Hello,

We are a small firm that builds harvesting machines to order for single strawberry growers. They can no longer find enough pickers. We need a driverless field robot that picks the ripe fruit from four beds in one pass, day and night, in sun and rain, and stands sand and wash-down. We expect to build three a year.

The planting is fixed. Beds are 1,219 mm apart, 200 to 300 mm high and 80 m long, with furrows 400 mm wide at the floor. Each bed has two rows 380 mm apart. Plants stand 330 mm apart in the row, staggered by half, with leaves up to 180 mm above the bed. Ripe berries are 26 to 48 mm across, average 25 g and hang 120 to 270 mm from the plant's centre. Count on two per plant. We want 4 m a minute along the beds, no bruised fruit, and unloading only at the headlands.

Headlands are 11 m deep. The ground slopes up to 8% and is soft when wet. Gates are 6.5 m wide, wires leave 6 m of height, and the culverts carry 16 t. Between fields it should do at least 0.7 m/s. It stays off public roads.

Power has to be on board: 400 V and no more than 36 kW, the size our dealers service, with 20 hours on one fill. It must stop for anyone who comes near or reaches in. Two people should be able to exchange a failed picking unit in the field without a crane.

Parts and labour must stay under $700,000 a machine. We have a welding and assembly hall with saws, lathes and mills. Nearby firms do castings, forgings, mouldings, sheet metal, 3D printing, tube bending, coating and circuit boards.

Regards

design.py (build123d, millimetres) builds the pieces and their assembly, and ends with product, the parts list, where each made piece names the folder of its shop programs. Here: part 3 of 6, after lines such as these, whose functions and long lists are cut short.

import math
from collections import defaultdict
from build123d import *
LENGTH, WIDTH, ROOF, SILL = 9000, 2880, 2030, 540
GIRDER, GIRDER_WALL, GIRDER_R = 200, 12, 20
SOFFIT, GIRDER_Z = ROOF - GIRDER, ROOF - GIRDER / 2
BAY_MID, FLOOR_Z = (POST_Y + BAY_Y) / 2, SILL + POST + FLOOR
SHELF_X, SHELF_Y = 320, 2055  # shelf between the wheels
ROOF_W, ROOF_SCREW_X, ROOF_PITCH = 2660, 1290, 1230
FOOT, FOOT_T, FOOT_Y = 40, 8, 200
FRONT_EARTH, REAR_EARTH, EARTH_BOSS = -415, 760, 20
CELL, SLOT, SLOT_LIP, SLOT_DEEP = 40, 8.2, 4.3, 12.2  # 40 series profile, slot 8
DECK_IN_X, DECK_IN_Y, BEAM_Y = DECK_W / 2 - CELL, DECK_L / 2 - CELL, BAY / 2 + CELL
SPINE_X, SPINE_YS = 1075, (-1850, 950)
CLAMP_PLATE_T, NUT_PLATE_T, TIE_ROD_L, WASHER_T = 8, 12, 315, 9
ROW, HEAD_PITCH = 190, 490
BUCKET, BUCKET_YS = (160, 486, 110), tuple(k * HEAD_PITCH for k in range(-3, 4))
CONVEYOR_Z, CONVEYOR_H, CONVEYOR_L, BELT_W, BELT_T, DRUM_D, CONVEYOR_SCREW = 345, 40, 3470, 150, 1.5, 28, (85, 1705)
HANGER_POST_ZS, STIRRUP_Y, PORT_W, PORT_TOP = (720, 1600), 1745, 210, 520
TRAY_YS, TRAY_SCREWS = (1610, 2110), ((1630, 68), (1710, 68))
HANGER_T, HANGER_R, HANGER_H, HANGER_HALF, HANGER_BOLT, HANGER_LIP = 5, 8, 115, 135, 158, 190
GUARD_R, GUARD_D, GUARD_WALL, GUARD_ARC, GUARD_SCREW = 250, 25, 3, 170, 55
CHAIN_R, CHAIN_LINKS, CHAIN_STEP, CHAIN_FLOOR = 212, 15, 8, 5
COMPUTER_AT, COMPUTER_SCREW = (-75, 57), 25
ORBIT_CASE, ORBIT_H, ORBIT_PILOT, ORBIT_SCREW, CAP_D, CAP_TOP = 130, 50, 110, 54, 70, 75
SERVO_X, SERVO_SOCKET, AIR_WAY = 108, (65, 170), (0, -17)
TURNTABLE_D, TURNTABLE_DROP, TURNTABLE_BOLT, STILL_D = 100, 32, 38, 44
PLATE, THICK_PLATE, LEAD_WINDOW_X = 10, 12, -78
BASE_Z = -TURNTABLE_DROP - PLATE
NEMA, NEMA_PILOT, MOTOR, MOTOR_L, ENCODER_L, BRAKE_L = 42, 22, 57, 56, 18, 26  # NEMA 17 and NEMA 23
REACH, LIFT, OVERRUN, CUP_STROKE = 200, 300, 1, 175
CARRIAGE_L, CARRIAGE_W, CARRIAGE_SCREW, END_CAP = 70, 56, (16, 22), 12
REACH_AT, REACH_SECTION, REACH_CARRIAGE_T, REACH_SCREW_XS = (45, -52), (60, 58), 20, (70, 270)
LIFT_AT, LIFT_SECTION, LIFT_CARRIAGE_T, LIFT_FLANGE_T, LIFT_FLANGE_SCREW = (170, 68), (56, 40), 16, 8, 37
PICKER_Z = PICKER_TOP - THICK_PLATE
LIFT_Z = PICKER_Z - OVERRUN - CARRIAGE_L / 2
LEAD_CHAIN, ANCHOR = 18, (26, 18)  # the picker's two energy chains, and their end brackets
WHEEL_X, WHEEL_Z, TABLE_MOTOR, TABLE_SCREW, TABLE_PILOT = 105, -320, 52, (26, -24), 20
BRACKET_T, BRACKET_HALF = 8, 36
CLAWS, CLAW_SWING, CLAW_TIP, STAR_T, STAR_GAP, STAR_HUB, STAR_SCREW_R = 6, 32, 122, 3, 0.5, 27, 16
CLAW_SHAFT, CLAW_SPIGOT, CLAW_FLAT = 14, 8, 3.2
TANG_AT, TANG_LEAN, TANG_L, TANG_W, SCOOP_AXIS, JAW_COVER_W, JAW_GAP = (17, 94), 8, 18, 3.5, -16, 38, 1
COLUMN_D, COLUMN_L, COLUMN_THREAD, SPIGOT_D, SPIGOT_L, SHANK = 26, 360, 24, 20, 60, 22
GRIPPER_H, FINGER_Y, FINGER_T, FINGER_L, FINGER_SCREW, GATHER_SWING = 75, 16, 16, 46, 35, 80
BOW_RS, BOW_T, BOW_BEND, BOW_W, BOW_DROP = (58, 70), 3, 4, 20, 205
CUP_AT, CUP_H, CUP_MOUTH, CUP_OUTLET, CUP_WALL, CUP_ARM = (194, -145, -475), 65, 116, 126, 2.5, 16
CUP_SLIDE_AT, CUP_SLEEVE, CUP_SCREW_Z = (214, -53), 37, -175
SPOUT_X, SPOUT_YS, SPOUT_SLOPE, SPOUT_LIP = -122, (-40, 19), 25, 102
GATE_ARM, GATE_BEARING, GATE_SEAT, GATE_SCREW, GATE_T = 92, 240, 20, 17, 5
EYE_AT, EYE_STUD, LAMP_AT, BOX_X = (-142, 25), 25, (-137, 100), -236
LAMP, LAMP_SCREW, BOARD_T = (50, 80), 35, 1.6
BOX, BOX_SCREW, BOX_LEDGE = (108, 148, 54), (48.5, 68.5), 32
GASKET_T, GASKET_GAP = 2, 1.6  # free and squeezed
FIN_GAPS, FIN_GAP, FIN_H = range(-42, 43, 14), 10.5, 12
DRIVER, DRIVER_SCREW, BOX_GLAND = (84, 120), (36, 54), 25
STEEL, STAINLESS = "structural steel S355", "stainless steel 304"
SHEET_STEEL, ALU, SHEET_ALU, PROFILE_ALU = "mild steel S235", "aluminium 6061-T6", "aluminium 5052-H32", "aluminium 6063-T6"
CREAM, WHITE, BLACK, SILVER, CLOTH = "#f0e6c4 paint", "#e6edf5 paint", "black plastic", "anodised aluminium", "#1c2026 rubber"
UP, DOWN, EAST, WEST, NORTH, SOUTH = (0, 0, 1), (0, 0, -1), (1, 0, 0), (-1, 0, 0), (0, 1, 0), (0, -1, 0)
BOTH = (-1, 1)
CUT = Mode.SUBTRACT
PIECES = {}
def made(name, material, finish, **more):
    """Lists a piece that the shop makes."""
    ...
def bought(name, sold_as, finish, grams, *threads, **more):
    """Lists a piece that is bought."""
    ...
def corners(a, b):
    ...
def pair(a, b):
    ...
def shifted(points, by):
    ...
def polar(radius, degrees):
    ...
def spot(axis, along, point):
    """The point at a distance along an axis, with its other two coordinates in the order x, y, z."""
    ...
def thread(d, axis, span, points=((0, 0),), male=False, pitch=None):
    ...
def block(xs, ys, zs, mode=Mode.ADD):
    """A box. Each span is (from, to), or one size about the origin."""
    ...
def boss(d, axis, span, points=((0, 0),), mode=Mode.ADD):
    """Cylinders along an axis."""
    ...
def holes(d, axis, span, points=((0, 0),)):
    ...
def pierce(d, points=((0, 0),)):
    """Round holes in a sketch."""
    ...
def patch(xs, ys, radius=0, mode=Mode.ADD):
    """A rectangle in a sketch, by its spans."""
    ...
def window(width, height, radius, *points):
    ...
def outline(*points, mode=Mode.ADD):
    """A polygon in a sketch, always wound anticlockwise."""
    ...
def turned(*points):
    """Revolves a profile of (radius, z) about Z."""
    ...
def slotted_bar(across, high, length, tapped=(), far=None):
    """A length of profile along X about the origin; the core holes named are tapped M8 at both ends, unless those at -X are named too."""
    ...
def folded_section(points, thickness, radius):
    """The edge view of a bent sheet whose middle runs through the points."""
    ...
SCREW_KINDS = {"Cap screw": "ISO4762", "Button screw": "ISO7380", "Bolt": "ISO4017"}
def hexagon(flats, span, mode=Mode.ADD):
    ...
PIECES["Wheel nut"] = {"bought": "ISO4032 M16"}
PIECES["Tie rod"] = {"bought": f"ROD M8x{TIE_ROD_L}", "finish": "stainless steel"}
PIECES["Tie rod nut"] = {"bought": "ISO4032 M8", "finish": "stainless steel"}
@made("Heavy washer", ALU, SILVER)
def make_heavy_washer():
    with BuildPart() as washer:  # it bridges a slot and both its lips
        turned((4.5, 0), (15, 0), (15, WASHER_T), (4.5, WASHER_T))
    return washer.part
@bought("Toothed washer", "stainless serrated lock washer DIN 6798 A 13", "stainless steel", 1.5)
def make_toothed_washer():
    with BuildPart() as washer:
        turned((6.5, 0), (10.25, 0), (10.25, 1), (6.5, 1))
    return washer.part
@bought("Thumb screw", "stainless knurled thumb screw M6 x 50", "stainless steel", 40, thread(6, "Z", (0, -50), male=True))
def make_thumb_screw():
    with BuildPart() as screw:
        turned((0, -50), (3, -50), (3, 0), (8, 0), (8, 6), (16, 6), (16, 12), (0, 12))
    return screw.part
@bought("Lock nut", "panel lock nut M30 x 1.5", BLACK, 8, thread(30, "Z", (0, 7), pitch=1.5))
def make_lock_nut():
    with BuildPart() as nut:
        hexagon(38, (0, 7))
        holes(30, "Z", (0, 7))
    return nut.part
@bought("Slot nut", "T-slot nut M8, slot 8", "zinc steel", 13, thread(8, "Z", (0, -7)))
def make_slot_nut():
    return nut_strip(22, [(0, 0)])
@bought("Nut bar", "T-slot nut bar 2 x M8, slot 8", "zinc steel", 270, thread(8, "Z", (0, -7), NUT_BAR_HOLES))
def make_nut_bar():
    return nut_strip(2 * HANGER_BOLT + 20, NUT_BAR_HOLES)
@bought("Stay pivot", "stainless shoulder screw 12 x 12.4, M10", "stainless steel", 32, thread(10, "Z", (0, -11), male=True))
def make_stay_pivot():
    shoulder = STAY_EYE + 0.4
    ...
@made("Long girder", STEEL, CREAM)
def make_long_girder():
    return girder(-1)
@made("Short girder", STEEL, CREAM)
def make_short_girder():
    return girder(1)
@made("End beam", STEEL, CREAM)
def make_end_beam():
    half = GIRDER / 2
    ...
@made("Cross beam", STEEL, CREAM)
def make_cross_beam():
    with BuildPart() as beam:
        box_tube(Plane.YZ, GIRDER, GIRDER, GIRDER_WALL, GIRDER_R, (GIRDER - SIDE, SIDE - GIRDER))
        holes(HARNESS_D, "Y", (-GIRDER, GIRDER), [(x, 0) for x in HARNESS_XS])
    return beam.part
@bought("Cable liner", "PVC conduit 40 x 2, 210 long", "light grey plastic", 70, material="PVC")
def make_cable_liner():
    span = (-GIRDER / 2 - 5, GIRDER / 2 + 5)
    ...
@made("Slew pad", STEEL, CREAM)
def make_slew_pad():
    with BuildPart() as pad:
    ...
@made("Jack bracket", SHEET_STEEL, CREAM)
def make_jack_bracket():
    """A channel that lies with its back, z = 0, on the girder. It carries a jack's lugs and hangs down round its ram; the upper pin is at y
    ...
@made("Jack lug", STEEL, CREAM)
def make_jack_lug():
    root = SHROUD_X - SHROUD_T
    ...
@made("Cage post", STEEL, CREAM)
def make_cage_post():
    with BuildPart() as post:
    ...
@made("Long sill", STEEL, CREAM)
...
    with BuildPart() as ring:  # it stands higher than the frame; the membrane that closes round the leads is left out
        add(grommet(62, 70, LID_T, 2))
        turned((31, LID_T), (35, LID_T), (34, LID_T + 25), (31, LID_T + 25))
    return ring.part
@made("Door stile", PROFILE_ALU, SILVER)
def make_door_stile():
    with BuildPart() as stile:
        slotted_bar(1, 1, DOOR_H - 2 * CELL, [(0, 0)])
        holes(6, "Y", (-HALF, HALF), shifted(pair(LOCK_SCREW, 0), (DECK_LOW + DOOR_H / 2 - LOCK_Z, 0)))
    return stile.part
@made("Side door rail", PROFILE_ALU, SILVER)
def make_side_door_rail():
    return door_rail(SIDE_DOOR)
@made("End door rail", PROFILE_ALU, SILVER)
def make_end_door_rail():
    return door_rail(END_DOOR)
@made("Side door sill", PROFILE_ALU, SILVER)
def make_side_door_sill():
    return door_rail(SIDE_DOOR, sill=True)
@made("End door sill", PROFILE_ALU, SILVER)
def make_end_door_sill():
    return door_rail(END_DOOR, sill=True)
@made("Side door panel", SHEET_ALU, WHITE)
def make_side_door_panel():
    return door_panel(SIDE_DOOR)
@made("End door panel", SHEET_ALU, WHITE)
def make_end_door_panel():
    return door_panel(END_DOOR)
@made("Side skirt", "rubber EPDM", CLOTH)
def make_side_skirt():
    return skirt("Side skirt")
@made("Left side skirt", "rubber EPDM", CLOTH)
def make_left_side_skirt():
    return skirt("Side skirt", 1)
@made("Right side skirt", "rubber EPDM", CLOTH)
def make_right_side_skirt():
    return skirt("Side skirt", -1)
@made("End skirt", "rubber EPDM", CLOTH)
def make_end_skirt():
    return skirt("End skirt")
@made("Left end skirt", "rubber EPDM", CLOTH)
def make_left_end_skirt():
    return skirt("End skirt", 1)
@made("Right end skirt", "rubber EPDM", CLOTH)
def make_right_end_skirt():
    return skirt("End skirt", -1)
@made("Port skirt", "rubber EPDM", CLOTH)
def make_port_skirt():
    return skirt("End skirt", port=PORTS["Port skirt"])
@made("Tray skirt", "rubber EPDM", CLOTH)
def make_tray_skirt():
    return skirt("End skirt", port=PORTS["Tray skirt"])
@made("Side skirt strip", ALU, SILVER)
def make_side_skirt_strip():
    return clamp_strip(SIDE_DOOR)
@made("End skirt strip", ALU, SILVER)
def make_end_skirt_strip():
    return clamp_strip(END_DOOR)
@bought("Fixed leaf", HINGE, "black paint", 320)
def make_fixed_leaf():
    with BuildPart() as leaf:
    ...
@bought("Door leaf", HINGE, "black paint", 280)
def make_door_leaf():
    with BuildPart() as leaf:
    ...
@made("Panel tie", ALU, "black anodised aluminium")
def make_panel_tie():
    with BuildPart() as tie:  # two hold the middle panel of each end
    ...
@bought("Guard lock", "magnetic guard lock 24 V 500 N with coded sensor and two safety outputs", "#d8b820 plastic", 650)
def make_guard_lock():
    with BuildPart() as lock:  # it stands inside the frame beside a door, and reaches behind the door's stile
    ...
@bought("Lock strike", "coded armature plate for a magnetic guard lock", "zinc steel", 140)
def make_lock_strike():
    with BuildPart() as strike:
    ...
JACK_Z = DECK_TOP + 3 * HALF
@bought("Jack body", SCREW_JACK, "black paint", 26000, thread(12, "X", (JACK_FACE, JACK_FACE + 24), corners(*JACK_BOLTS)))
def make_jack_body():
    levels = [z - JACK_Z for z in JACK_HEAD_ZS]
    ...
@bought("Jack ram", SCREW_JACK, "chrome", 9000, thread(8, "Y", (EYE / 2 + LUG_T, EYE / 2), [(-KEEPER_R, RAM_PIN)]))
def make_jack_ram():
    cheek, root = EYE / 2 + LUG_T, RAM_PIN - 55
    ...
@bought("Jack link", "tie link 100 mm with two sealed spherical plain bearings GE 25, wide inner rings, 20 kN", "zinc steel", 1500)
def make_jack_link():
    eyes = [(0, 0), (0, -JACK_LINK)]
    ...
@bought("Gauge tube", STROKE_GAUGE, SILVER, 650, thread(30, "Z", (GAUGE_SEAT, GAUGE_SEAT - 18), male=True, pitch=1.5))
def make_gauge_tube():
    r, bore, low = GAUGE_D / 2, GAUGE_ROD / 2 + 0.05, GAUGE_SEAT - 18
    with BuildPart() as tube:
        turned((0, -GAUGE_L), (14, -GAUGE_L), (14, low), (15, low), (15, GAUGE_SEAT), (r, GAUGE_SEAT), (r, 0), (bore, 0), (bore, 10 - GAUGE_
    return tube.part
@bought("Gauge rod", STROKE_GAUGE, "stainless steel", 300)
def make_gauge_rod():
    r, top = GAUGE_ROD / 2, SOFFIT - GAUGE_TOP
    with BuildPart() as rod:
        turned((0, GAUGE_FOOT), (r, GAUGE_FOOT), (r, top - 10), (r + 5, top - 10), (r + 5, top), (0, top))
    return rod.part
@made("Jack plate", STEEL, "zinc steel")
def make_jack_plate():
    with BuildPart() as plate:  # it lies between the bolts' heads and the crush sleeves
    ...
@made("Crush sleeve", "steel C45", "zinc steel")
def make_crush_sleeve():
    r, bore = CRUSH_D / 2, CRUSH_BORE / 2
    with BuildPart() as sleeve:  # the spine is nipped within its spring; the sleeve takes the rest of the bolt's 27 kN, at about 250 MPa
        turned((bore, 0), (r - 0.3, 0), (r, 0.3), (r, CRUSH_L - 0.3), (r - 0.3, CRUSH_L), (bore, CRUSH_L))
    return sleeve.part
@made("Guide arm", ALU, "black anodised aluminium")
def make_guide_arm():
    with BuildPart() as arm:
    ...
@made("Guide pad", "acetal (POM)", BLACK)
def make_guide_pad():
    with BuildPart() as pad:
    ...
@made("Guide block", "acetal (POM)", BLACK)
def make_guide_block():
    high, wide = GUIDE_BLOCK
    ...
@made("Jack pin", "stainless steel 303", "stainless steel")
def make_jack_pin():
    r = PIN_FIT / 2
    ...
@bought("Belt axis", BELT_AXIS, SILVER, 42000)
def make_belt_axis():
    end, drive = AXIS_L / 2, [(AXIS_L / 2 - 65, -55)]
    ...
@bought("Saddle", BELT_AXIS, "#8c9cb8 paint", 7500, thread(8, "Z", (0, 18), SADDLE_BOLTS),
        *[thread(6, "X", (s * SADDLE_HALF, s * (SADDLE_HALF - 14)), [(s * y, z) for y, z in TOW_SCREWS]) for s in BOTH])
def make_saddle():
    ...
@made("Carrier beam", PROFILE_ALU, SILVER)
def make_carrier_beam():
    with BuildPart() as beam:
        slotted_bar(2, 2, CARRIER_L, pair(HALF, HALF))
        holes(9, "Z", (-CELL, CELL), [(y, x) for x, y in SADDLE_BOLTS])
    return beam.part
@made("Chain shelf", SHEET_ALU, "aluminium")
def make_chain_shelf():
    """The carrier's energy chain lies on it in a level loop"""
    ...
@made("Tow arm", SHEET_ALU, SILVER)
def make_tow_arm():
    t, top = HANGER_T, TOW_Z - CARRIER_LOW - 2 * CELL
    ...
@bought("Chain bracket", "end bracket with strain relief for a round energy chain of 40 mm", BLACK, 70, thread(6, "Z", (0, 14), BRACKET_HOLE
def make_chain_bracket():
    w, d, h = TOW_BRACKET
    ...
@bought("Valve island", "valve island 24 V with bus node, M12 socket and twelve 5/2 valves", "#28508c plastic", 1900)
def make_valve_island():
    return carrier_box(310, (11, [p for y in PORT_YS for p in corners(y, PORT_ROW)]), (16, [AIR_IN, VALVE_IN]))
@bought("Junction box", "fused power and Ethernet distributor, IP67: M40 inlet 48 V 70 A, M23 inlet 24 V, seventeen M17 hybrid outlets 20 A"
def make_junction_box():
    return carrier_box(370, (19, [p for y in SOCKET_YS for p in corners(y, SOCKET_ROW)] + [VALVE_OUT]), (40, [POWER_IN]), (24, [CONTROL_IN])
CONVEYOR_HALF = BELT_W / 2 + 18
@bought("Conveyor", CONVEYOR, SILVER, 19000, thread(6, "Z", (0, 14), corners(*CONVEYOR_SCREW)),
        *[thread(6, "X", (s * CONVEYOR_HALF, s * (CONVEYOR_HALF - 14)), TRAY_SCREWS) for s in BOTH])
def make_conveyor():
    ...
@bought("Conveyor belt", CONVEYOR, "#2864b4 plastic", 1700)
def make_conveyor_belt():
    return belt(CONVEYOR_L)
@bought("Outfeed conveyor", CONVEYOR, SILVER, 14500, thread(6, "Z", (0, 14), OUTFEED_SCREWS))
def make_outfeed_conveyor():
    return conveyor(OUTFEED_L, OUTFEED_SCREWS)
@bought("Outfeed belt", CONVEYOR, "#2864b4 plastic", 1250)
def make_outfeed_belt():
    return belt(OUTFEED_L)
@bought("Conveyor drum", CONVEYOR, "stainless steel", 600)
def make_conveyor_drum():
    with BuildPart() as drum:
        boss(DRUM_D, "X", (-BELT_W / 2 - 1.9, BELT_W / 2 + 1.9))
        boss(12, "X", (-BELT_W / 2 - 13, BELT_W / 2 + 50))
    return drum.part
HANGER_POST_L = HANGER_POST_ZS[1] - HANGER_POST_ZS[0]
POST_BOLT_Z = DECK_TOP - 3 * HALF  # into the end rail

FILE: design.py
@made("Hanger post", PROFILE_ALU, SILVER)
def make_hanger_post():
    with BuildPart() as post:
        slotted_bar(2, 1, HANGER_POST_L)
        holes(9, "Z", (-HALF, HALF), shifted(pair(0, HALF), (POST_BOLT_Z - sum(HANGER_POST_ZS) / 2, 0)))
        holes(8, "X", (-HANGER_POST_L / 2, 24 - HANGER_POST_L / 2), pair(HALF, 0))
    return post.part


@made("Stirrup", SHEET_ALU, SILVER)
def make_stirrup():
    """It hangs under a post, and a conveyor's end stands in it on z = 0."""
    t, web, top, (screw_x, screw_y) = HANGER_T, STIRRUP_Y + HANGER_T / 2, HANGER_POST_ZS[0] - CONVEYOR_Z, CONVEYOR_SCREW
    with BuildPart() as stirrup:
        section = folded_section([(screw_y - 20, -t / 2), (web, -t / 2), (web, top - t / 2), (DECK_IN_Y - 4, top - t / 2)], t, HANGER_R)
        extrude(Plane.YZ * section, PORT_W / 2 + 25, both=True)
        block(PORT_W, (STIRRUP_Y, STIRRUP_Y + t), (CONVEYOR_H - 10, PORT_TOP - CONVEYOR_Z), CUT)
        holes(6.6, "Z", (-t, 0), shifted(pair(screw_x, 0), (0, screw_y)))
        holes(9, "Z", (top - t, top), shifted(pair(HALF, 0), (0, DECK_IN_Y - HALF)))
    return stirrup.part


@made("Runoff tray", SHEET_ALU, "black anodised aluminium")
def make_runoff_tray():
    """Its floor lies just under the belt's top, and its walls reach forward along the conveyor. It ends short of all that the tyre sweeps."""
    t, (start, end), floor, wall = HANGER_T, TRAY_YS, CONVEYOR_H - 1, CONVEYOR_HALF + HANGER_T / 2
    half = [(wall, floor - t / 2), (wall, floor + 50)]
    with BuildPart() as tray:
        extrude(Plane.XZ.offset(-start) * folded_section([(-x, z) for x, z in reversed(half)] + half, t, HANGER_R), end - start, NORTH)
        block(PORT_W, (start, CONVEYOR_L / 2 + 3), (0, floor + HANGER_R + 6), CUT)
        holes(6.6, "X", (-PORT_W, PORT_W), TRAY_SCREWS)
    return tray.part


@made("Outfeed strap", SHEET_ALU, "black anodised aluminium")
def make_outfeed_strap():
    t, top = HANGER_T, SILL - CONVEYOR_Z
    half = [(CONVEYOR_SCREW[0] + 30, -t / 2), (SHELF_X - 40, top - t / 2), (SHELF_X + 25, top - t / 2)]
    with BuildPart() as strap:
        extrude(Plane.XZ * folded_section([(-x, z) for x, z in reversed(half)] + half, t, HANGER_R), 40, both=True)
        holes(6.6, "Z", (-t, 0), pair(CONVEYOR_SCREW[0], 0))
        holes(9, "Z", (top - t, top), pair(SHELF_X, 0))
    return strap.part


@bought("Bucket", "food tub 7 l, 486 x 160 x 110, with a foam pad on its floor", "#8a909a plastic", 420, material="PP")
def make_bucket():
    w, length, h = BUCKET
    with BuildPart() as tub:
        for wall, mode in ((0, Mode.ADD), (2, CUT)):
            with BuildSketch(Plane.XY.offset(h)):
                RectangleRounded(w - 2 * wall, length - 2 * wall, 20 - wall)
            extrude(amount=2 * wall - h, taper=3.5, mode=mode)
    return tub.part


@bought("Deck camera", "Ethernet bullet camera 24 V 5 W, with foot", "white plastic", 550)
def make_deck_camera():
    with BuildPart() as camera:
        boss(66, "X", (-170, -25), [(0, -85)])
        fillet(camera.edges().sort_by(Axis.X)[-1], 20)
        holes(54, "X", (-170, -158), [(0, -85)])  # sun shade
        boss(24, "Z", (-70, -9), [(-50, 0)])
        block((-75, 15), 38, (-9, 0))
        holes(9, "Z", (-9, 0))
    return camera.part


# ---- Picking head: hanger and orbit ----
HANGER_BOLTS = shifted(pair(0, HANGER_BOLT), (HALF - ROW, 0))  # in the beam's nearer slot; the lips' far edges bear on the beam
ORBIT_SCREWS, TURNTABLE_BOLTS = pair(ORBIT_SCREW, ORBIT_SCREW), pair(TURNTABLE_BOLT, 0)
GUARD_SCREWS = [polar(GUARD_R, s * GUARD_SCREW) for s in BOTH]
CHAIN_ARC = CHAIN_STEP * (CHAIN_LINKS - 1)


@made("Hanger", SHEET_ALU, "black anodised aluminium")
def make_hanger():
    t, web, top, lip = HANGER_T, HANGER_HALF - HANGER_T / 2, HANGER_H - HANGER_T / 2, HANGER_LIP
    half = [(web, t / 2), (web, top), (lip, top)]
    with BuildPart() as hanger:
        extrude(Plane.YZ * folded_section([(-y, z) for y, z in reversed(half)] + half, t, HANGER_R), 2 * ROW, both=True)
        with BuildSketch(Plane.XZ):  # the webs lean over to the carrier beam
            outline((-70, 0), (60, 0), (60, 45), (-20, HANGER_H - 28), (CELL - ROW, HANGER_H - 28), (CELL - ROW, HANGER_H),
                    (-CELL - ROW, HANGER_H), (-CELL - ROW, HANGER_H - 50), (-130, 28), (-70, 28))
        extrude(amount=lip, both=True, mode=Mode.INTERSECT)
        with BuildSketch():  # fan under the chain and the guard
            Circle(GUARD_R + 12)
            patch((80, 2 * GUARD_R), 4 * GUARD_R, mode=Mode.INTERSECT)
            patch((50, 90), 2 * HANGER_HALF - 50)
            window(55, 70, 15, (125, 90), (125, -90))
        extrude(amount=t)
        holes(ORBIT_PILOT + 0.4, "Z", (0, t))
        holes(9, "Z", (0, t), ORBIT_SCREWS)
        holes(5, "Z", (0, t), GUARD_SCREWS)
        holes(9, "Z", (HANGER_H - t, HANGER_H), HANGER_BOLTS)
        holes(4, "Y", (HANGER_HALF - t, HANGER_HALF), shifted(pair(COMPUTER_SCREW, 0), COMPUTER_AT))
    return hanger.part


def arc_of_rod(radius, arc, d, wall=0):
    """Rod or tube bent about Z, with its middle on +X."""
    with BuildSketch(Plane.XZ.rotated((0, 0, -arc / 2))) as section:
        with Locations((radius, 0)):
            Circle(d / 2)
            if wall:
                Circle(d / 2 - wall, mode=CUT)
    revolve(section.sketch, Axis.Z, arc)


@made("Guard", STAINLESS, "stainless steel")
def make_guard():
    with BuildPart() as guard:
        arc_of_rod(GUARD_R, GUARD_ARC, GUARD_D, GUARD_WALL)
        holes(5.5, "Z", (-GUARD_D, GUARD_D), GUARD_SCREWS)
    return guard.part

@bought("Cable chain", "curved cable chain 26 x 30 with end brackets", "dark grey plastic", 260)
def make_cable_chain():
    with BuildPart() as chain:  # it leads the lines round the hanger to the slip ring, which takes up the orbit
        with BuildSketch(Plane.XZ.rotated((0, 0, -CHAIN_ARC / 2 - 3))):
            patch((CHAIN_R - 13, CHAIN_R + 13), (0, CHAIN_FLOOR))
        revolve(axis=Axis.Z, revolution_arc=CHAIN_ARC + 6)
        with PolarLocations(CHAIN_R, CHAIN_LINKS - 2, CHAIN_STEP - CHAIN_ARC / 2, CHAIN_ARC - CHAIN_STEP):
            block(28, 20, (1, 32))
            block(22, 20, (CHAIN_FLOOR, 29), CUT)
        with Locations([Rot(0, 0, s * GUARD_SCREW) for s in BOTH]):  # the end brackets lie under the guard
            block((CHAIN_R, GUARD_R + 10), 22, (0, CHAIN_FLOOR))
        holes(5.5, "Z", (0, CHAIN_FLOOR), GUARD_SCREWS)
    return chain.part


@bought("Vision computer", "sealed fanless vision computer 24 V 25 W", BLACK, 750)
def make_vision_computer():
    with BuildPart() as box:
        block(140, (-45, 0), 85)
        for x in (-60, -50, -40, -10, 0, 10, 40, 50, 60):  # ribs
            block((x - 2, x + 2), (-45, -39), 85, CUT)
        boss(15, "Z", (42.5, 58), [(x, -22) for x in (-45, 0, 45)])  # M12 sockets
        holes(4.5, "Y", (-45, 0), pair(COMPUTER_SCREW, 0))
    return box.part


ORBIT_UNIT = ("sealed hollow rotary table 130, gearbox 50:1, with servo motor 48 V 200 W, built-in drive, safe torque off, brake and absolute encoder, "
              "and a slip ring with twelve 5 A ways and four air passages round a still centre sleeve")


@bought("Orbit drive", ORBIT_UNIT, "black paint", 3900, thread(8, "Z", (HANGER_T, HANGER_T + 14), ORBIT_SCREWS))
def make_orbit_drive():
    with BuildPart() as unit:
        block(ORBIT_CASE, ORBIT_CASE, (HANGER_T, ORBIT_H))
        block((0, SERVO_X + 33), 66, (HANGER_T, ORBIT_H))  # gear case
        block((SERVO_X - 30, SERVO_X + 30), 60, (ORBIT_H, 200))  # servo
        boss(20, "X", (SERVO_SOCKET[0], SERVO_X), [(0, SERVO_SOCKET[1])])  # M17 socket
        boss(ORBIT_PILOT, "Z", (0, HANGER_T))
        holes(TURNTABLE_D + 0.1, "Z", (0, 20.05))
        holes(TURNTABLE_D + 8.1, "Z", (11.95, 20.05))  # bearing
        boss(STILL_D, "Z", (-TURNTABLE_DROP, ORBIT_H))
        boss(CAP_D, "Z", (ORBIT_H, CAP_TOP))  # slip ring
        holes(SPIGOT_D, "Z", (-TURNTABLE_DROP, SPIGOT_L + 1 - TURNTABLE_DROP))
        holes(9, "Z", (0, CAP_TOP))
        holes(6, "Z", (-TURNTABLE_DROP, CAP_TOP), [AIR_WAY])
        holes(8, "Z", (HANGER_T, HANGER_T + 14), ORBIT_SCREWS)
    return unit.part


@bought("Turntable", ORBIT_UNIT, SILVER, 900, thread(8, "Z", (-TURNTABLE_DROP, 16 - TURNTABLE_DROP), TURNTABLE_BOLTS))
def make_turntable():
    r, bore = TURNTABLE_D / 2, STILL_D / 2 + 0.5
    with BuildPart() as table:
        turned((bore, -TURNTABLE_DROP), (r, -TURNTABLE_DROP), (r, 12), (r + 4, 12), (r + 4, 20), (bore, 20))
        holes(8, "Z", (-TURNTABLE_DROP, 16 - TURNTABLE_DROP), TURNTABLE_BOLTS)
    return table.part


EYES = [(EYE_AT[0], s * EYE_AT[1]) for s in BOTH]
LAMPS = [(LAMP_AT[0], s * LAMP_AT[1]) for s in BOTH]
BOX_SCREWS = shifted(pair(*BOX_SCREW), (BOX_X, 0))
REACH_SCREWS = [(x, REACH_AT[1]) for x in REACH_SCREW_XS]
MODULE_END = CARRIAGE_L / 2 + OVERRUN + END_CAP


@made("Base plate", ALU, SILVER)
def make_base_plate():
    (x, y), half, hub = REACH_AT, REACH_SECTION[0] / 2, TURNTABLE_D / 2 + 12
    with BuildPart() as plate:
        with BuildSketch():
            Circle(hub)
            patch((BOX_X, 0), 84)
            patch((-30, x + REACH + MODULE_END), (y - half, y + half), 6)  # arm over the radial slide, and its web
            outline(polar(hub, 60), (x + 110, y + half), (0, y))
            patch((LAMP_AT[0] - 40, LAMP_AT[0] + 44), 2 * LAMP_AT[1] + LAMP[1] + 16, 10)
            patch((BOX_X - BOX[0] / 2, BOX_X + BOX[0] / 2 + 15), BOX[1], 8)
            pierce(STILL_D + 2)
            window(24, 40, 8, (LEAD_WINDOW_X, 0))
        extrude(amount=PLATE)
        for d, points in ((9, TURNTABLE_BOLTS), (6.6, REACH_SCREWS), (4.5, BOX_SCREWS), (EYE_STUD, EYES)):  # the last are M25 x 1.5
            holes(d, "Z", (0, PLATE), points)
    return plate.part


# ---- Radial slide and lift ----
# Each is drawn about its carriage at rest: that runs toward +Z on the face x = 0, and the motor stands at the other end.
# A steel strip seals the slot, so that screw and guide run clear of sand and wash water. 80 N at 600 mm/s asks 0.45 N m at 1440 rpm.
RADIAL_DRIVE = ("sealed linear module 60 x 58, stroke 200, profile rail 200 N m, lead screw 10 x 25, energy chain brackets, "
                "NEMA 23 stepper 48 V 2 A 1.2 N m with multi-turn absolute encoder")
LIFT_DRIVE = ("sealed linear module 56 x 40, stroke 300, profile rail 60 N m, lead screw 10 x 25, end flange, energy chain brackets, "
              "NEMA 23 stepper 48 V 2 A 1.2 N m with brake and multi-turn absolute encoder")
REACH_PLACE = Plane((*REACH_AT, BASE_Z - REACH_SECTION[1]), DOWN, EAST).location
LIFT_PLACE = Plane((*LIFT_AT, LIFT_Z), WEST, DOWN).location
REACH_ANCHORS, LIFT_ANCHORS = ((-45, -45, 105), (45, -45, 0)), ((-58, 52, -21), (-58, -32, 0))  # on the module, and on its carriage
CARRIAGE_SCREWS = pair(*CARRIAGE_SCREW)
REACH_THREADS = [(0, x - REACH_AT[0]) for x in REACH_SCREW_XS]
LIFT_FLANGE_SCREWS = shifted(pair(LIFT_FLANGE_SCREW, 0), (-LIFT_SECTION[1] / 2, 0))


def linear_module(section, stroke, flange, tail):
    (wide, deep), room = section, (END_CAP - MODULE_END, MODULE_END + stroke - END_CAP)
    face = -MODULE_END - flange
    block((-deep, 0), wide, (face, MODULE_END + stroke))
    block((-30, -6), 30.1, room, CUT)  # guide
    block((-6, 0), 12.1, room, CUT)  # its sealing strip is left out
    block(((-deep - MOTOR) / 2, (MOTOR - deep) / 2), MOTOR, (face - MOTOR_L, face))
    boss(MOTOR - 8, "Z", (face - MOTOR_L - tail, face - MOTOR_L), [(-deep / 2, 0)])


def linear_carriage(thickness, screw, depth):
    block((0.5, thickness), CARRIAGE_W, CARRIAGE_L)
    block((-7, 1), 12, CARRIAGE_L)
    block((-29.95, -6.05), 30, CARRIAGE_L)
    holes(screw, "X", (thickness - depth, thickness), CARRIAGE_SCREWS)


def chain_anchor(at, xs, ys):
    """An eye for an energy chain, on an arm of the spans given."""
    size, length = ANCHOR
    block(xs, ys, (at[2] - length / 2, at[2] + length / 2))
    with Locations(at):
        block(size, size, length)
        holes(LEAD_CHAIN + 0.5, "Z", (-length, length))


@bought("Radial module", RADIAL_DRIVE, SILVER, 2500, thread(6, "X", (-REACH_SECTION[1], 14 - REACH_SECTION[1]), REACH_THREADS))
def make_radial_module():
    wide, deep = REACH_SECTION
    with BuildPart() as module:
        linear_module(REACH_SECTION, REACH, 0, ENCODER_L)
        chain_anchor(REACH_ANCHORS[0], (-deep, -32), (-40, -wide / 2))
        holes(6, "X", (-deep, 14 - deep), REACH_THREADS)
    return module.part


@bought("Radial carriage", RADIAL_DRIVE, "dark grey paint", 380, thread(8, "X", (REACH_CARRIAGE_T, REACH_CARRIAGE_T - 16), CARRIAGE_SCREWS))
def make_radial_carriage():
    with BuildPart() as carriage:
        linear_carriage(REACH_CARRIAGE_T, 8, 16)
        block((0.5, 12), (-40, -CARRIAGE_W / 2), ANCHOR[1])
        chain_anchor(REACH_ANCHORS[1], (0.5, 40), (-44, -32))
    return carriage.part


@bought("Lift module", LIFT_DRIVE, SILVER, 2700)
def make_lift_module():
    (wide, deep), seat = LIFT_SECTION, (-MODULE_END - LIFT_FLANGE_T, -MODULE_END)
    with BuildPart() as module:
        linear_module(LIFT_SECTION, LIFT, LIFT_FLANGE_T, ENCODER_L + BRAKE_L)
        block((-deep / 2 - LIFT_FLANGE_SCREW - 8, LIFT_FLANGE_SCREW + 8 - deep / 2), wide, seat)
        holes(6.6, "Z", seat, LIFT_FLANGE_SCREWS)
        chain_anchor(LIFT_ANCHORS[0], (-52, -deep), (wide / 2 - 12, 42))
    return module.part


@bought("Lift carriage", LIFT_DRIVE, "dark grey paint", 340, thread(6, "X", (LIFT_CARRIAGE_T, LIFT_CARRIAGE_T - 12), CARRIAGE_SCREWS))
def make_lift_carriage():
    with BuildPart() as carriage:
        linear_carriage(LIFT_CARRIAGE_T, 6, 12)
        block((0.5, LIFT_CARRIAGE_T), (-40, -CARRIAGE_W / 2), ANCHOR[1])
        chain_anchor(LIFT_ANCHORS[1], (-50, LIFT_CARRIAGE_T), (-42, -30))
    return carriage.part


PICKER_SCREWS, CUP_SLIDE_SCREWS = shifted([(z, y) for y, z in CARRIAGE_SCREWS], REACH_AT), pair(11, 11)
LIFT_SCREWS = shifted([(-x, y) for x, y in LIFT_FLANGE_SCREWS], LIFT_AT)


@made("Picker plate", ALU, SILVER)
def make_picker_plate():
    (x, y), (lift_x, lift_y), (wide, deep) = REACH_AT, LIFT_AT, LIFT_SECTION
    nose, near, back = x - CARRIAGE_L / 2, y + CARRIAGE_W / 2, lift_x + deep + 30
    with BuildPart() as plate:
        with BuildSketch() as face:
            outline((nose, near - CARRIAGE_W), (back, near - CARRIAGE_W), (back, lift_y + 20), (lift_x - 34, lift_y + 20), (x + 15, near), (nose, near))
            fillet(face.vertices(), 6)
            patch((lift_x - 0.3, lift_x + deep + 0.3), (lift_y - wide / 2 - 0.3, lift_y + wide), mode=CUT)  # the lift slides in from the side
            window(76, 56, 15, (lift_x - 5, lift_y - 80))
        extrude(amount=THICK_PLATE)
        for d, points in ((9, PICKER_SCREWS), (6, LIFT_SCREWS), (4.5, shifted(CUP_SLIDE_SCREWS, CUP_SLIDE_AT))):
            holes(d, "Z", (0, THICK_PLATE), points)
    return plate.part


# ---- Claw wheel: drawn with Z toward the plant and Y upward; z = 0 lies between its two stars ----
# One star carries the left jaw of each of the six claws, the other the right. They turn as one to index, and against each other to open,
# so the wheel holds one berry at a time
# The claw motor's current sets the grip: 2 to 4 N on the fruit.
BRACKET_FACE, STAR_FACE = WHEEL_X - LIFT_AT[0] + LIFT_CARRIAGE_T + BRACKET_T, STAR_GAP / 2 + STAR_T
BRACKET_HEAD = (-LIFT_AT[1], LIFT_Z - WHEEL_Z)
BRACKET_SCREWS = shifted([(-y, -z) for y, z in CARRIAGE_SCREWS], BRACKET_HEAD)
TABLE_SCREWS, STAR_SCREWS, CLAW_FLANGE_T = pair(*TABLE_SCREW), pair(STAR_SCREW_R, 0), 5
TABLE = "hollow rotary actuator 10:1 with NEMA 17 stepper motor 48 V 2 A, multi-turn absolute encoder, index sensor and sealed bearing"
CLAW_DRIVE = "sealed NEMA 17 stepper motor 48 V 2 A 0.45 N m with multi-turn absolute encoder, wide flange and long flatted shaft"


@made("Wheel bracket", ALU, SILVER)
def make_wheel_bracket():
    (x, y), half, side = BRACKET_HEAD, BRACKET_HALF, CARRIAGE_W / 2
    with BuildPart() as bracket:
        with BuildSketch() as face:
            outline((half, -half), (half, TABLE_MOTOR + half), (x + side, y + 32), (x - side, y + 32), (x - side, y - 32), (-half, 10), (-half, -half))
            fillet(face.vertices(), 6)
            window(NEMA + 2, NEMA + 2, 3, (0, TABLE_MOTOR))
        extrude(amount=BRACKET_T)
        holes(NEMA_PILOT, "Z", (0, BRACKET_T))  # H7; it centres the claw motor from behind and the index drive from the front
        for d, points in ((6.6, BRACKET_SCREWS), (4.5, TABLE_SCREWS)):
            holes(d, "Z", (0, BRACKET_T), points)
    return bracket.part


@bought("Index drive", TABLE, "dark grey paint", 620, thread(4, "Z", (0, 10), TABLE_SCREWS))
def make_index_drive():
    with BuildPart() as drive:
        block(62, (-31, TABLE_MOTOR + 24), (0, 24))
        block(NEMA, (TABLE_MOTOR - NEMA / 2, TABLE_MOTOR + NEMA / 2), (-62, 0))
        chamfer(drive.edges().filter_by(Axis.Z), 3)
        boss(NEMA_PILOT - 0.02, "Z", (-4, 0))
        holes(44.1, "Z", (10, 24))
        holes(CLAW_SHAFT + 2, "Z", (-4, 10))
        holes(4, "Z", (0, 10), TABLE_SCREWS)
    return drive.part


@bought("Index table", TABLE, "steel", 220, thread(4, "Z", (0, -12), STAR_SCREWS))
def make_index_table():
    low, bore, pilot = BRACKET_FACE + STAR_FACE + 10, CLAW_SHAFT / 2 + 0.03, TABLE_PILOT / 2 - 0.02
    with BuildPart() as table:
        turned((bore, low), (22, low), (22, 0), (pilot, 0), (pilot, 2.5), (bore, 2.5))
        holes(4, "Z", (-12, 0), STAR_SCREWS)
    return table.part


@bought("Claw motor", CLAW_DRIVE, "dark grey paint", 380)
def make_claw_motor():
    with BuildPart() as motor:
        block(NEMA, NEMA, (-48, 0))
        block(62, 60, (-CLAW_FLANGE_T, 0))
        boss(NEMA_PILOT - 0.02, "Z", (0, 2))
        boss(NEMA - 8, "Z", (-48 - ENCODER_L, -48))
        holes(4.5, "Z", (-CLAW_FLANGE_T, 0), TABLE_SCREWS)
        holes(CLAW_SHAFT + 0.05, "Z", (-30, 2))
        holes(30, "Z", (-30.05, -9.95))  # rotor
    return motor.part


def flatted(play, span, mode=Mode.ADD):
    """The end of the claw motor's shaft, or with play its hole."""
    with BuildSketch(Plane.XY.offset(span[0])) as face:
        Circle((CLAW_SPIGOT + play) / 2)
        patch((CLAW_FLAT + play / 2, CLAW_SPIGOT), 2 * CLAW_SPIGOT, mode=CUT)
    extrude(face.sketch, span[1] - span[0], mode=mode)


@bought("Claw shaft", CLAW_DRIVE, "steel", 160, thread(5, "Z", (STAR_FACE - 0.3, STAR_FACE - 13)))
def make_claw_shaft():
    back = BRACKET_FACE - BRACKET_T
    with BuildPart() as shaft:
        boss(CLAW_SHAFT, "Z", (back - 10, STAR_GAP / 2))
        boss(29, "Z", (back - 30, back - 10))
        flatted(0, (0, STAR_FACE - 0.3))
        holes(5, "Z", (STAR_FACE - 13, STAR_FACE))
    return shaft.part


def tang(side, root):
    """The end of a jaw, which its cover is drawn over, in a sketch about the wheel's axis."""
    with Locations(Location((side * TANG_AT[0], TANG_AT[1]), side * TANG_LEAN)):
        patch(TANG_W, (root, TANG_L))


def jaw_star(side):
    x, y = TANG_AT
    with BuildSketch() as star:
        Circle(STAR_HUB)
        with PolarLocations(0, CLAWS):
            outline((-side, 20), (side * 11, 20), (side * (x + 4), y), (side * (x - 4), y))
            tang(side, -2)
    extrude(star.sketch, STAR_T, UP)


@made("Back star", STAINLESS, "stainless steel")
def make_back_star():
    with BuildPart() as star:
        jaw_star(-1)
        holes(TABLE_PILOT + 0.2, "Z", (0, STAR_T))
        holes(4.5, "Z", (0, STAR_T), STAR_SCREWS)
    return star.part


@made("Front star", STAINLESS, "stainless steel")
def make_front_star():
    with BuildPart() as star:
        jaw_star(1)
        flatted(0.2, (0, STAR_T), CUT)
        with BuildSketch():  # the heads of the back star's screws run in these
            for start in (0, 180):
                SlotArc(Edge.make_three_point_arc(*(polar(STAR_SCREW_R, start + k * CLAW_SWING / 2) for k in range(3))), 8)
        extrude(amount=STAR_T, dir=UP, mode=CUT)
    return star.part


# Shut, the dished scoops leave a lens 22 wide, whose side lips keep a berry from rolling out sideways.
# The back star's scoop hooks under the fruit. The front star's is the lower one over the cup, and ends in an open chute
SCOOP_IN = ((9, TANG_AT[1]), (11, 100), (11, 109), (2.5, CLAW_TIP))
SCOOP_OUT = ((7, CLAW_TIP), (14, 119), (19, 112), (21.5, TANG_AT[1]))
CHUTE_IN = (*SCOOP_IN[:3], (13, CLAW_TIP - 1))
CHUTE_OUT = ((16.5, CLAW_TIP - 1), *SCOOP_OUT[2:])
SCOOP_TURN = Axis((SCOOP_AXIS, 0, 0), NORTH)


def tang_pocket(root):
    with BuildPart() as core:
        with BuildSketch(Plane.XY.offset(STAR_GAP / 2)):
            tang(1, root)
        extrude(amount=STAR_T)
    return core.part


def jaw_cover(inside, outside):
    """Drawn about the wheel's axis on a right jaw; turned over, it fits a left one."""
    with BuildPart() as cover:
        with BuildSketch():
            outline(*inside, *outside)
        revolve(axis=SCOOP_TURN)
        block((JAW_GAP, CLAW_TIP), (0, 2 * CLAW_TIP), JAW_COVER_W, Mode.INTERSECT)
        with Locations([Pos(*TANG_AT, s * 8) * Rot(0, 0, TANG_LEAN) for s in BOTH]):
            block(60, (8, 22), 2.5, CUT)  # slots
        add(tang_pocket(-2), mode=CUT)
    return cover.part


@made("Jaw cover", "silicone", "#70747c rubber")
def make_jaw_cover():
    return jaw_cover(SCOOP_IN, SCOOP_OUT)


@made("Chute cover", "silicone", "#70747c rubber")
def make_chute_cover():
    return jaw_cover(CHUTE_IN, CHUTE_OUT)


# ---- Leaf gatherer: it stands still while the head circles it, and opens along the row with the head at rest ----
GRIPPER = "angular air gripper with threaded shank: a cylinder 32 with reed switches, whose rack turns two fingers by 80 degrees"
SPIGOT_FIT = SPIGOT_D - 0.04


@made("Gatherer column", ALU, SILVER)
def make_gatherer_column():
    r, spigot = COLUMN_D / 2, SPIGOT_FIT / 2
    with BuildPart() as column:
        turned((0, SPIGOT_L), (spigot - 0.5, SPIGOT_L), (spigot, SPIGOT_L - 0.5), (spigot, 0), (r, 0), (r, 0.5 - COLUMN_L), (r - 0.5, -COLUMN_L), (0, -COLUMN_L))
        holes(8, "Z", (SPIGOT_L - COLUMN_THREAD, SPIGOT_L))
        holes(SHANK, "Z", (-COLUMN_L, COLUMN_THREAD - COLUMN_L))  # M22 x 1.5
    return column.part


@bought("Gripper", GRIPPER, SILVER, 620, thread(SHANK, "Z", (GRIPPER_H, GRIPPER_H + 18), male=True, pitch=1.5))
def make_gripper():
    with BuildPart() as body:
        block(40, 68, (-10, GRIPPER_H))
        block(BOW_W + 0.1, 68, (-10, 17), CUT)
        boss(8, "X", (-20, 20), pair(FINGER_Y, 0))
        boss(SHANK, "Z", (GRIPPER_H, GRIPPER_H + 18))
    return body.part


FINGER_THREAD = thread(6, "Y", (FINGER_T / 2, FINGER_T / 2 - 12), [(0, -FINGER_SCREW)])


@bought("Gripper finger", GRIPPER, "blackened steel", 140, FINGER_THREAD)
def make_gripper_finger():
    face = FINGER_T / 2
    with BuildPart() as finger:  # the pivot is the origin
        boss(2 * FINGER_Y - 0.2, "X", (-BOW_W / 2, BOW_W / 2))  # pinion, at its pitch circle
        block(BOW_W, FINGER_T, (-FINGER_L, 0))
        block(BOW_W + 6, (0, face + BOW_T), (-FINGER_L, -FINGER_L / 2))
        block(BOW_W + 0.4, (face, face + BOW_T), (-FINGER_L, -FINGER_L / 2), CUT)  # groove for the bow
        holes(8.05, "X", (-BOW_W, BOW_W))
        holes(6, "Y", (face - 12, face), [(0, -FINGER_SCREW)])
    return finger.part


@bought("Second finger", GRIPPER, "blackened steel", 140, FINGER_THREAD)
def make_second_finger():
    return make_gripper_finger()  # its teeth, which are not drawn, lie half a pitch further on


@made("Leaf bow", STAINLESS, "stainless steel")
def make_leaf_bow():
    """Two close from 430 apart to a ring round the leaf stalks; the ring's middle is the origin."""
    (inner, outer), t, face = BOW_RS, BOW_T, FINGER_Y + FINGER_T / 2
    stem = [(outer - 4, t / 2), (outer + 10, t / 2), (face + t / 2, BOW_DROP - FINGER_L - 12), (face + t / 2, BOW_DROP - FINGER_L / 2 - 1)]
    with BuildPart() as bow:
        with BuildSketch() as half:
            Circle(outer)
            Circle(inner, mode=CUT)
            patch(4 * outer, (1.5, 2 * outer), mode=Mode.INTERSECT)
            fillet(half.vertices().group_by(Axis.Y)[0], 5)
        extrude(amount=t)
        extrude(Plane.YZ * folded_section(stem, t, BOW_BEND), BOW_W / 2, both=True)
        holes(6.6, "Y", (face, face + t), [(0, BOW_DROP - FINGER_SCREW)])
    return bow.part


# ---- Holding cup ----
# It is filled at the top of its stroke and emptied at the bottom, at full reach over the middle of the furrow.
CUP_CYLINDER = "rodless air cylinder 16 x 175, guided, with reed switches"
GATE_DRIVE = "vane air rotary actuator size 15, 90 degrees"
SLEEVE_Z = CUP_SCREW_Z - PICKER_Z
SLEEVE_SCREWS, GATE_SCREWS = pair(0, 12), pair(0, 7)
GATE_PLACE = Location(polar(GATE_ARM, GATE_BEARING), GATE_BEARING + 90)  # +Y points to the cup's middle


@bought("Cup cylinder", CUP_CYLINDER, SILVER, 330, thread(4, "Z", (0, -12), CUP_SLIDE_SCREWS))
def make_cup_cylinder():
    low = SLEEVE_Z - 20 - CUP_STROKE
    with BuildPart() as cylinder:
        block(CUP_SLEEVE, CUP_SLEEVE - 2, (SLEEVE_Z + 20, 0))
        block(20, 20, (low, 0))
        block(CUP_SLEEVE, CUP_SLEEVE - 8, (low - 15, low))
        holes(4, "Z", (-12, 0), CUP_SLIDE_SCREWS)
    return cylinder.part


@bought("Cup sleeve", CUP_CYLINDER, "dark grey paint", 90, thread(4, "Y", (-CUP_SLEEVE / 2, 8 - CUP_SLEEVE / 2), SLEEVE_SCREWS))
def make_cup_sleeve():
    with BuildPart() as sleeve:
        block(CUP_SLEEVE, CUP_SLEEVE, 40)
        block(20.1, 20.1, 40, CUT)
        holes(4, "Y", (-CUP_SLEEVE / 2, 8 - CUP_SLEEVE / 2), SLEEVE_SCREWS)
    return sleeve.part


CUP_SEAT = 13  # the arm's thickness under its screws


@made("Cup", "PA12", "white paint")
def make_cup():
    """It holds 0.75 l, and its bore widens downward so that fruit cannot wedge. A berry rolls from the level claw down the spout."""
    x, z, face = CUP_SLIDE_AT[0] - CUP_AT[0], CUP_SCREW_Z - CUP_AT[2], CUP_SLIDE_AT[1] - CUP_SLEEVE / 2 - CUP_AT[1]
    mouth, outlet, t, (far, near) = CUP_MOUTH / 2, CUP_OUTLET / 2, CUP_WALL, SPOUT_YS
    floor = lambda at, under=0: (at, CUP_H - under - (at + mouth - 15) * math.tan(math.radians(SPOUT_SLOPE)))
    with BuildPart() as cup:
        turned((0, 0), (outlet + t, 0), (mouth + t, CUP_H), (mouth + t, CUP_H + 20), (0, CUP_H + 20))
        with BuildSketch(Plane.XZ.offset(-face)):  # arm up to the sleeve
            outline((-15, 30), (x + 12, 30), (x + 12, z + 20), (x - 12, z + 20), (-15, CUP_H + 20))
        extrude(amount=CUP_ARM)
        with BuildSketch(Plane.XZ.offset(-near)):  # spout
            outline(floor(SPOUT_X, t), floor(-40, t), (-40, SPOUT_LIP + 20), (SPOUT_X, SPOUT_LIP + 20))
        extrude(amount=near - far)
        with BuildSketch(Plane.XZ.offset(t - near)):
            outline(floor(SPOUT_X + t), floor(-40), (-40, SPOUT_LIP + 20), (SPOUT_X + t, SPOUT_LIP + 20))
        extrude(amount=near - far - 2 * t, mode=CUT)
        block((SPOUT_X + t, -40), (0, near), (SPOUT_LIP, SPOUT_LIP + 20), CUT)  # the wall on the wheel's side is lower
        with Locations(GATE_PLACE):  # seat of the gate actuator, and its ribs
            block(48, (-20, 40), (GATE_SEAT - 5, GATE_SEAT))
            for s in BOTH:
                block((s * 22, s * 25), (-20, 40), (2, GATE_SEAT))
            holes(23, "Z", (0, GATE_SEAT))
            holes(3.4, "Z", (0, GATE_SEAT), pair(GATE_SCREW, 0))
        with BuildSketch(Plane.XZ):  # bore
            outline((0, 0), (outlet, 0), (mouth, CUP_H), (mouth, CUP_H + 25), (mouth - 25, CUP_H + 125), (0, CUP_H + 125))
        revolve(axis=Axis.Z, mode=CUT)
        holes(4.5, "Y", (face - CUP_ARM, face), shifted(SLEEVE_SCREWS, (x, z)))
        holes(9, "Y", (face - CUP_ARM, face - CUP_SEAT), shifted(SLEEVE_SCREWS, (x, z)))
    return cup.part


@bought("Gate actuator", GATE_DRIVE, SILVER, 110, thread(3, "Z", (0, 7), pair(GATE_SCREW, 0)))
def make_gate_actuator():
    with BuildPart() as actuator:
        block(42, 34, (0, 40))
        holes(8.05, "Z", (0, 30))
        holes(3, "Z", (0, 7), pair(GATE_SCREW, 0))
    return actuator.part


@bought("Gate shaft", GATE_DRIVE, "steel", 40, thread(3, "Z", (0, 7), GATE_SCREWS))
def make_gate_shaft():
    with BuildPart() as shaft:
        boss(22, "Z", (0, 7))
        boss(8, "Z", (7, GATE_SEAT + 30.5))
        holes(3, "Z", (0, 7), GATE_SCREWS)
    return shaft.part


@made("Cup gate", "acetal (POM)", "white plastic")
def make_cup_gate():
    with BuildPart() as gate:
        with BuildSketch():
            with Locations((0, GATE_ARM)):
                Circle(CUP_OUTLET / 2 + CUP_WALL)
            patch(44, (-15, 45), 8)
        extrude(amount=GATE_T)
        holes(3.4, "Z", (0, GATE_T), GATE_SCREWS)
    return gate.part


# ---- Cameras, lights and drivers ----
@bought("Head camera", "sealed colour and infrared barrel camera 5 V 2 W with M12 x 0.5 lens, on a stud M25 x 1.5", BLACK, 85,
        thread(EYE_STUD, "Z", (0, PLATE - 1), male=True, pitch=1.5))
def make_head_camera():
    r = EYE_STUD / 2
    with BuildPart() as camera:
        turned((0, PLATE - 1), (r, PLATE - 1), (r, 0), (15, 0), (15, -45), (12, -45), (12, -62), (0, -62))
    return camera.part


@made("Light board", "FR4", "white plastic")
def make_light_board():
    with BuildPart() as board:
        block(*LAMP, (0, BOARD_T))
        holes(3.2, "Z", (0, BOARD_T), pair(0, LAMP_SCREW))
    return board.part


LENS_XS, LENS_W, LENS_H, LENS_WALL, LENS_PORT = (-30, 40), LAMP[1] + 10, 15, 5, (8, 6.5)  # port: diameter and height


@made("Light cover", "acrylic", "clear")
def make_light_cover():
    with BuildPart() as cover:
        with BuildSketch():
            patch(LENS_XS, LENS_W, 4)
        extrude(amount=LENS_H)
        with BuildSketch():  # seat of the board
            RectangleRounded(LAMP[0] + 2, LAMP[1] + 3, 3.2)
        extrude(amount=BOARD_T, mode=CUT)
        with BuildSketch():  # room for the diodes and the plug
            patch((-LAMP[0] / 2 - 1, LENS_XS[1] - LENS_WALL), 2 * LAMP_SCREW - 8, 3.5)
        extrude(amount=LENS_H - 2.5, mode=CUT)
        holes(LENS_PORT[0], "X", (0, LENS_XS[1]), [(0, LENS_PORT[1])])  # the lead passes with its plug on, and is then potted
    return cover.part


BOX_PORTS, GLAND_L = [(y, -17.5) for y in (-44, 0, 44)], 14


@bought("Box gland", "split cable gland M25 x 1.5, IP66, with a rubber insert pierced for each lead", BLACK, 18,
        thread(BOX_GLAND, "Z", (0, -8), male=True, pitch=1.5))
def make_box_gland():
    with BuildPart() as gland:
        boss(BOX_GLAND, "Z", (-8, 0))
        hexagon(29, (0, 5))
        boss(26, "Z", (5, GLAND_L))
    return gland.part


def box_room(margin=0, mode=Mode.ADD):
    RectangleRounded(DRIVER[0] + 6 + 2 * margin, DRIVER[1] + 6 + 2 * margin, 6.5 + margin, mode=mode)


BOX_REBATE, BOX_WELL = 4, 6


@made("Driver box", ALU, SILVER)
def make_driver_box():
    w, d, h = BOX
    with BuildPart() as box:
        with BuildSketch():
            RectangleRounded(w, d, 8)
        extrude(amount=-h)
        for margin, depth in ((BOX_REBATE, GASKET_GAP), (0, BOX_LEDGE)):
            with BuildSketch():
                box_room(margin)
            extrude(amount=-depth, mode=CUT)
        with BuildSketch():  # room for the gap pad between the board's four seats
            RectangleRounded(DRIVER[0] + 6, 2 * DRIVER_SCREW[1] - 8, 6.5)
            RectangleRounded(2 * DRIVER_SCREW[0] - 8, DRIVER[1] + 6, 6.5)
        extrude(amount=-BOX_LEDGE - BOX_WELL, mode=CUT)
        for y in FIN_GAPS:
            block(w, (y - FIN_GAP / 2, y + FIN_GAP / 2), (-h, FIN_H - h), CUT)
        holes(4, "Z", (-14, 0), pair(*BOX_SCREW))
        holes(3, "Z", (-BOX_LEDGE - 10, -BOX_LEDGE), pair(*DRIVER_SCREW))
        holes(BOX_GLAND, "X", (0, w), BOX_PORTS)  # M25 x 1.5
    return box.part


@made("Box gasket", "rubber EPDM", "black rubber")
def make_box_gasket():
    with BuildPart() as gasket:
        with BuildSketch():
            box_room(BOX_REBATE - 0.3)
            box_room(0, CUT)
        extrude(amount=GASKET_T)
    return gasket.part


@bought("Gap pad", "self-adhesive thermal gap pad 60 x 96 x 6, 3 W/mK", "#8a909a rubber", 90, material="silicone")
def make_gap_pad():
    with BuildPart() as pad:  # it leads the board's heat into the fins
        block(60, 96, (0, BOX_WELL))
    return pad.part


@made("Driver board", "FR4", "green plastic")
def make_driver_board():
    with BuildPart() as board:
        block(*DRIVER, (0, BOARD_T))
        holes(3.2, "Z", (0, BOARD_T), corners(*DRIVER_SCREW))
    return board.part


# ---- Putting it together ----
PLACES, BODIES = defaultdict(list), defaultdict(list, chassis=[])
ORDER, JOINS, JOINTS, COUPLES, LOOPS, DRIVES, TOOLS, CABLES, TYRES = ([] for _ in range(9))
POWER, DATA, AIR, EARTH, COOLANT = "black rubber", "#e0b020 plastic", "#2090e0 plastic", "#78b428 plastic", "#b03028 rubber"


def plain(vector):
    return [round(v, 4) + 0.0 for v in vector]


def facing(origin, z_dir, x_dir=None):
    return Plane(origin=origin, x_dir=x_dir, z_dir=z_dir).location


def spread(points, z=0):
    return [Pos(x, y, z) for x, y in points]

class Site:
    """A frame in which copies are fitted: the body that carries them, and the steps that bring them."""

    def __init__(self, frame, body, steps):
        self.frame, self.body, self.steps = frame, body, steps

    def at(self, place=Location(), body=None):
        return Site(self.frame * place, body or self.body, self.steps)

    def on(self, body):
        return self.at(body=body)

    def point(self, *point):
        return plain((self.frame * Pos(*point)).position)

    def way(self, direction):
        return plain((self.frame * Pos(*direction)).position - self.frame.position)

    def copy(self, piece, place=Location()):
        PLACES[piece].append(self.frame * place)
        BODIES[self.body].append(f"{piece}-{len(PLACES[piece])}")
        return BODIES[self.body][-1]

    def find(self, piece, *point):
        """The copy that has its origin at a point."""
        return f"{piece}-{[plain(place.position) for place in PLACES[piece]].index(self.point(*point)) + 1}"

    def step(self, names, way, travel):
        self.steps.append({"put": list(names), **({"from": self.way(way), "travel": travel} if way else {})})
        return list(names)

    def steer(self, *moves):
        """Gives the last step a way of several straight moves, from its place outward."""
        self.steps[-1] = {"put": self.steps[-1]["put"], "path": [self.way(move) for move in moves]}

    def put(self, piece, places=Location(), way=None, travel=60):
        """One copy for a place, or several for a list of places, in one step."""
        if isinstance(places, list):
            return self.step([self.copy(piece, place) for place in places], way, travel)
        return self.step([self.copy(piece, places)], way, travel)[0]

    def screws(self, name, way, along, points=((0, 0),), travel=0):
        """Screws that come from one way, with their heads on the plane at 'along'."""
        kind, size = name.rsplit(" ", 1)
        PIECES[name] = {"bought": f"{SCREW_KINDS[kind]} {size}", "finish": "zinc steel" if kind == "Bolt" or size.startswith("M16") else "stainless steel"}
        axis = "XYZ"[[abs(v) for v in way].index(1)]
        return self.put(name, [facing(spot(axis, along, p), way) for p in points], way, travel or int(size.split("x")[1]) + 5)

    def washered(self, name, way, along, points=((0, 0),)):
        """The same, each on a heavy washer."""
        axis = "XYZ"[[abs(v) for v in way].index(1)]
        self.put("Heavy washer", [facing(spot(axis, along, p), way) for p in points], way, 15)
        return self.screws(name, way, along + sum(way) * WASHER_T, points)

    def clinch(self, sheet, d, z, points):
        """Nuts pressed into the underside of a sheet."""
        name = f"Clinch nut M{d}"
        PIECES[name] = {"bought": f"CLINCH M{d}"}
        join("press", self.put(name, [facing((*p, z), DOWN) for p in points], DOWN, 10), sheet)

    def bench(self):
        return Site(self.frame, self.body, [])

    def bring(self, name, bench, way, travel):
        self.steps.append({"group": name, "steps": bench.steps})
        self.step(["@" + name], way, travel)

    def joint(self, name, kind, point, axis, span=None, **more):
        """A joint on this site's body; the body that it moves takes its name."""
        JOINTS.append({"name": name, "type": kind, "on": self.body, "moves": name, "at": self.point(*point), "axis": self.way(axis),
                       **({"range": list(span)} if span else {}), **more})
        return self.on(name)

    def run(self, *points):
        return [(self.body, self.point(*p)) for p in points]


def join(kind, firsts, seconds):
    listed = lambda names: [names] if isinstance(names, str) else names
    JOINS.extend([a, b, kind] for a in listed(firsts) for b in listed(seconds))


def drive(joint, by, rated, peak, speed, **more):
    DRIVES.append({"joint": joint, "by": by, "rated": rated, "peak": peak, "speed": speed, **more})


def cable(d, finish, run):
    """Long legs on one body are tied near both ends, so that they run straight and bend only at the corners."""
    spans = [Vector(b) - Vector(a) for (_, a), (_, b) in zip(run, run[1:])]
    tied = [(run[0][0], Vector(run[0][1]))]
    for k, span in enumerate(spans):
        (first, a), (second, b) = run[k:k + 2]
        before, after = (min(spans[j].length, 10 * d) if 0 <= j < len(spans) else span.length for j in (k - 1, k + 1))
        room = span.length / (2.5 if first == second else 4)
        tied += [(first, Vector(a) + span.normalized() * before)] * (before < room)
        tied += [(second, Vector(b) - span.normalized() * after)] * (after < room) + [(second, Vector(b))]
    legs = [(b - a).normalized() for (_, a), (_, b) in zip(tied, tied[1:])]
    ways = [(a + b).normalized() for a, b in zip(legs[:1] + legs, legs + legs[-1:])]
    CABLES.append({"d": d, "finish": finish, "through": [[body, plain(point), plain(way)] for (body, point), way in zip(tied, ways)]})


def half_turn(side):
    return Rot(0, 0, 90 - 90 * side)


def earth_place(end):
    return Pos(REAR_EARTH if end > 0 else FRONT_EARTH, BAY_MID + FOOT_Y, FLOOR_Z)


BRIDGE_EARTH = facing((SPINE_X, ROOF_PITCH - GIRDER / 2, GIRDER_Z), SOUTH, DOWN)
DECK_EARTH = facing((SPINE_X - HALF, SPINE_YS[1], JACK_Z), NORTH, UP)


def fit_earth(site):
    site.put("Toothed washer", way=UP)
    site.put("Earth lug", Pos(0, 0, 1), UP)
    site.screws("Bolt M12x20", UP, 5)
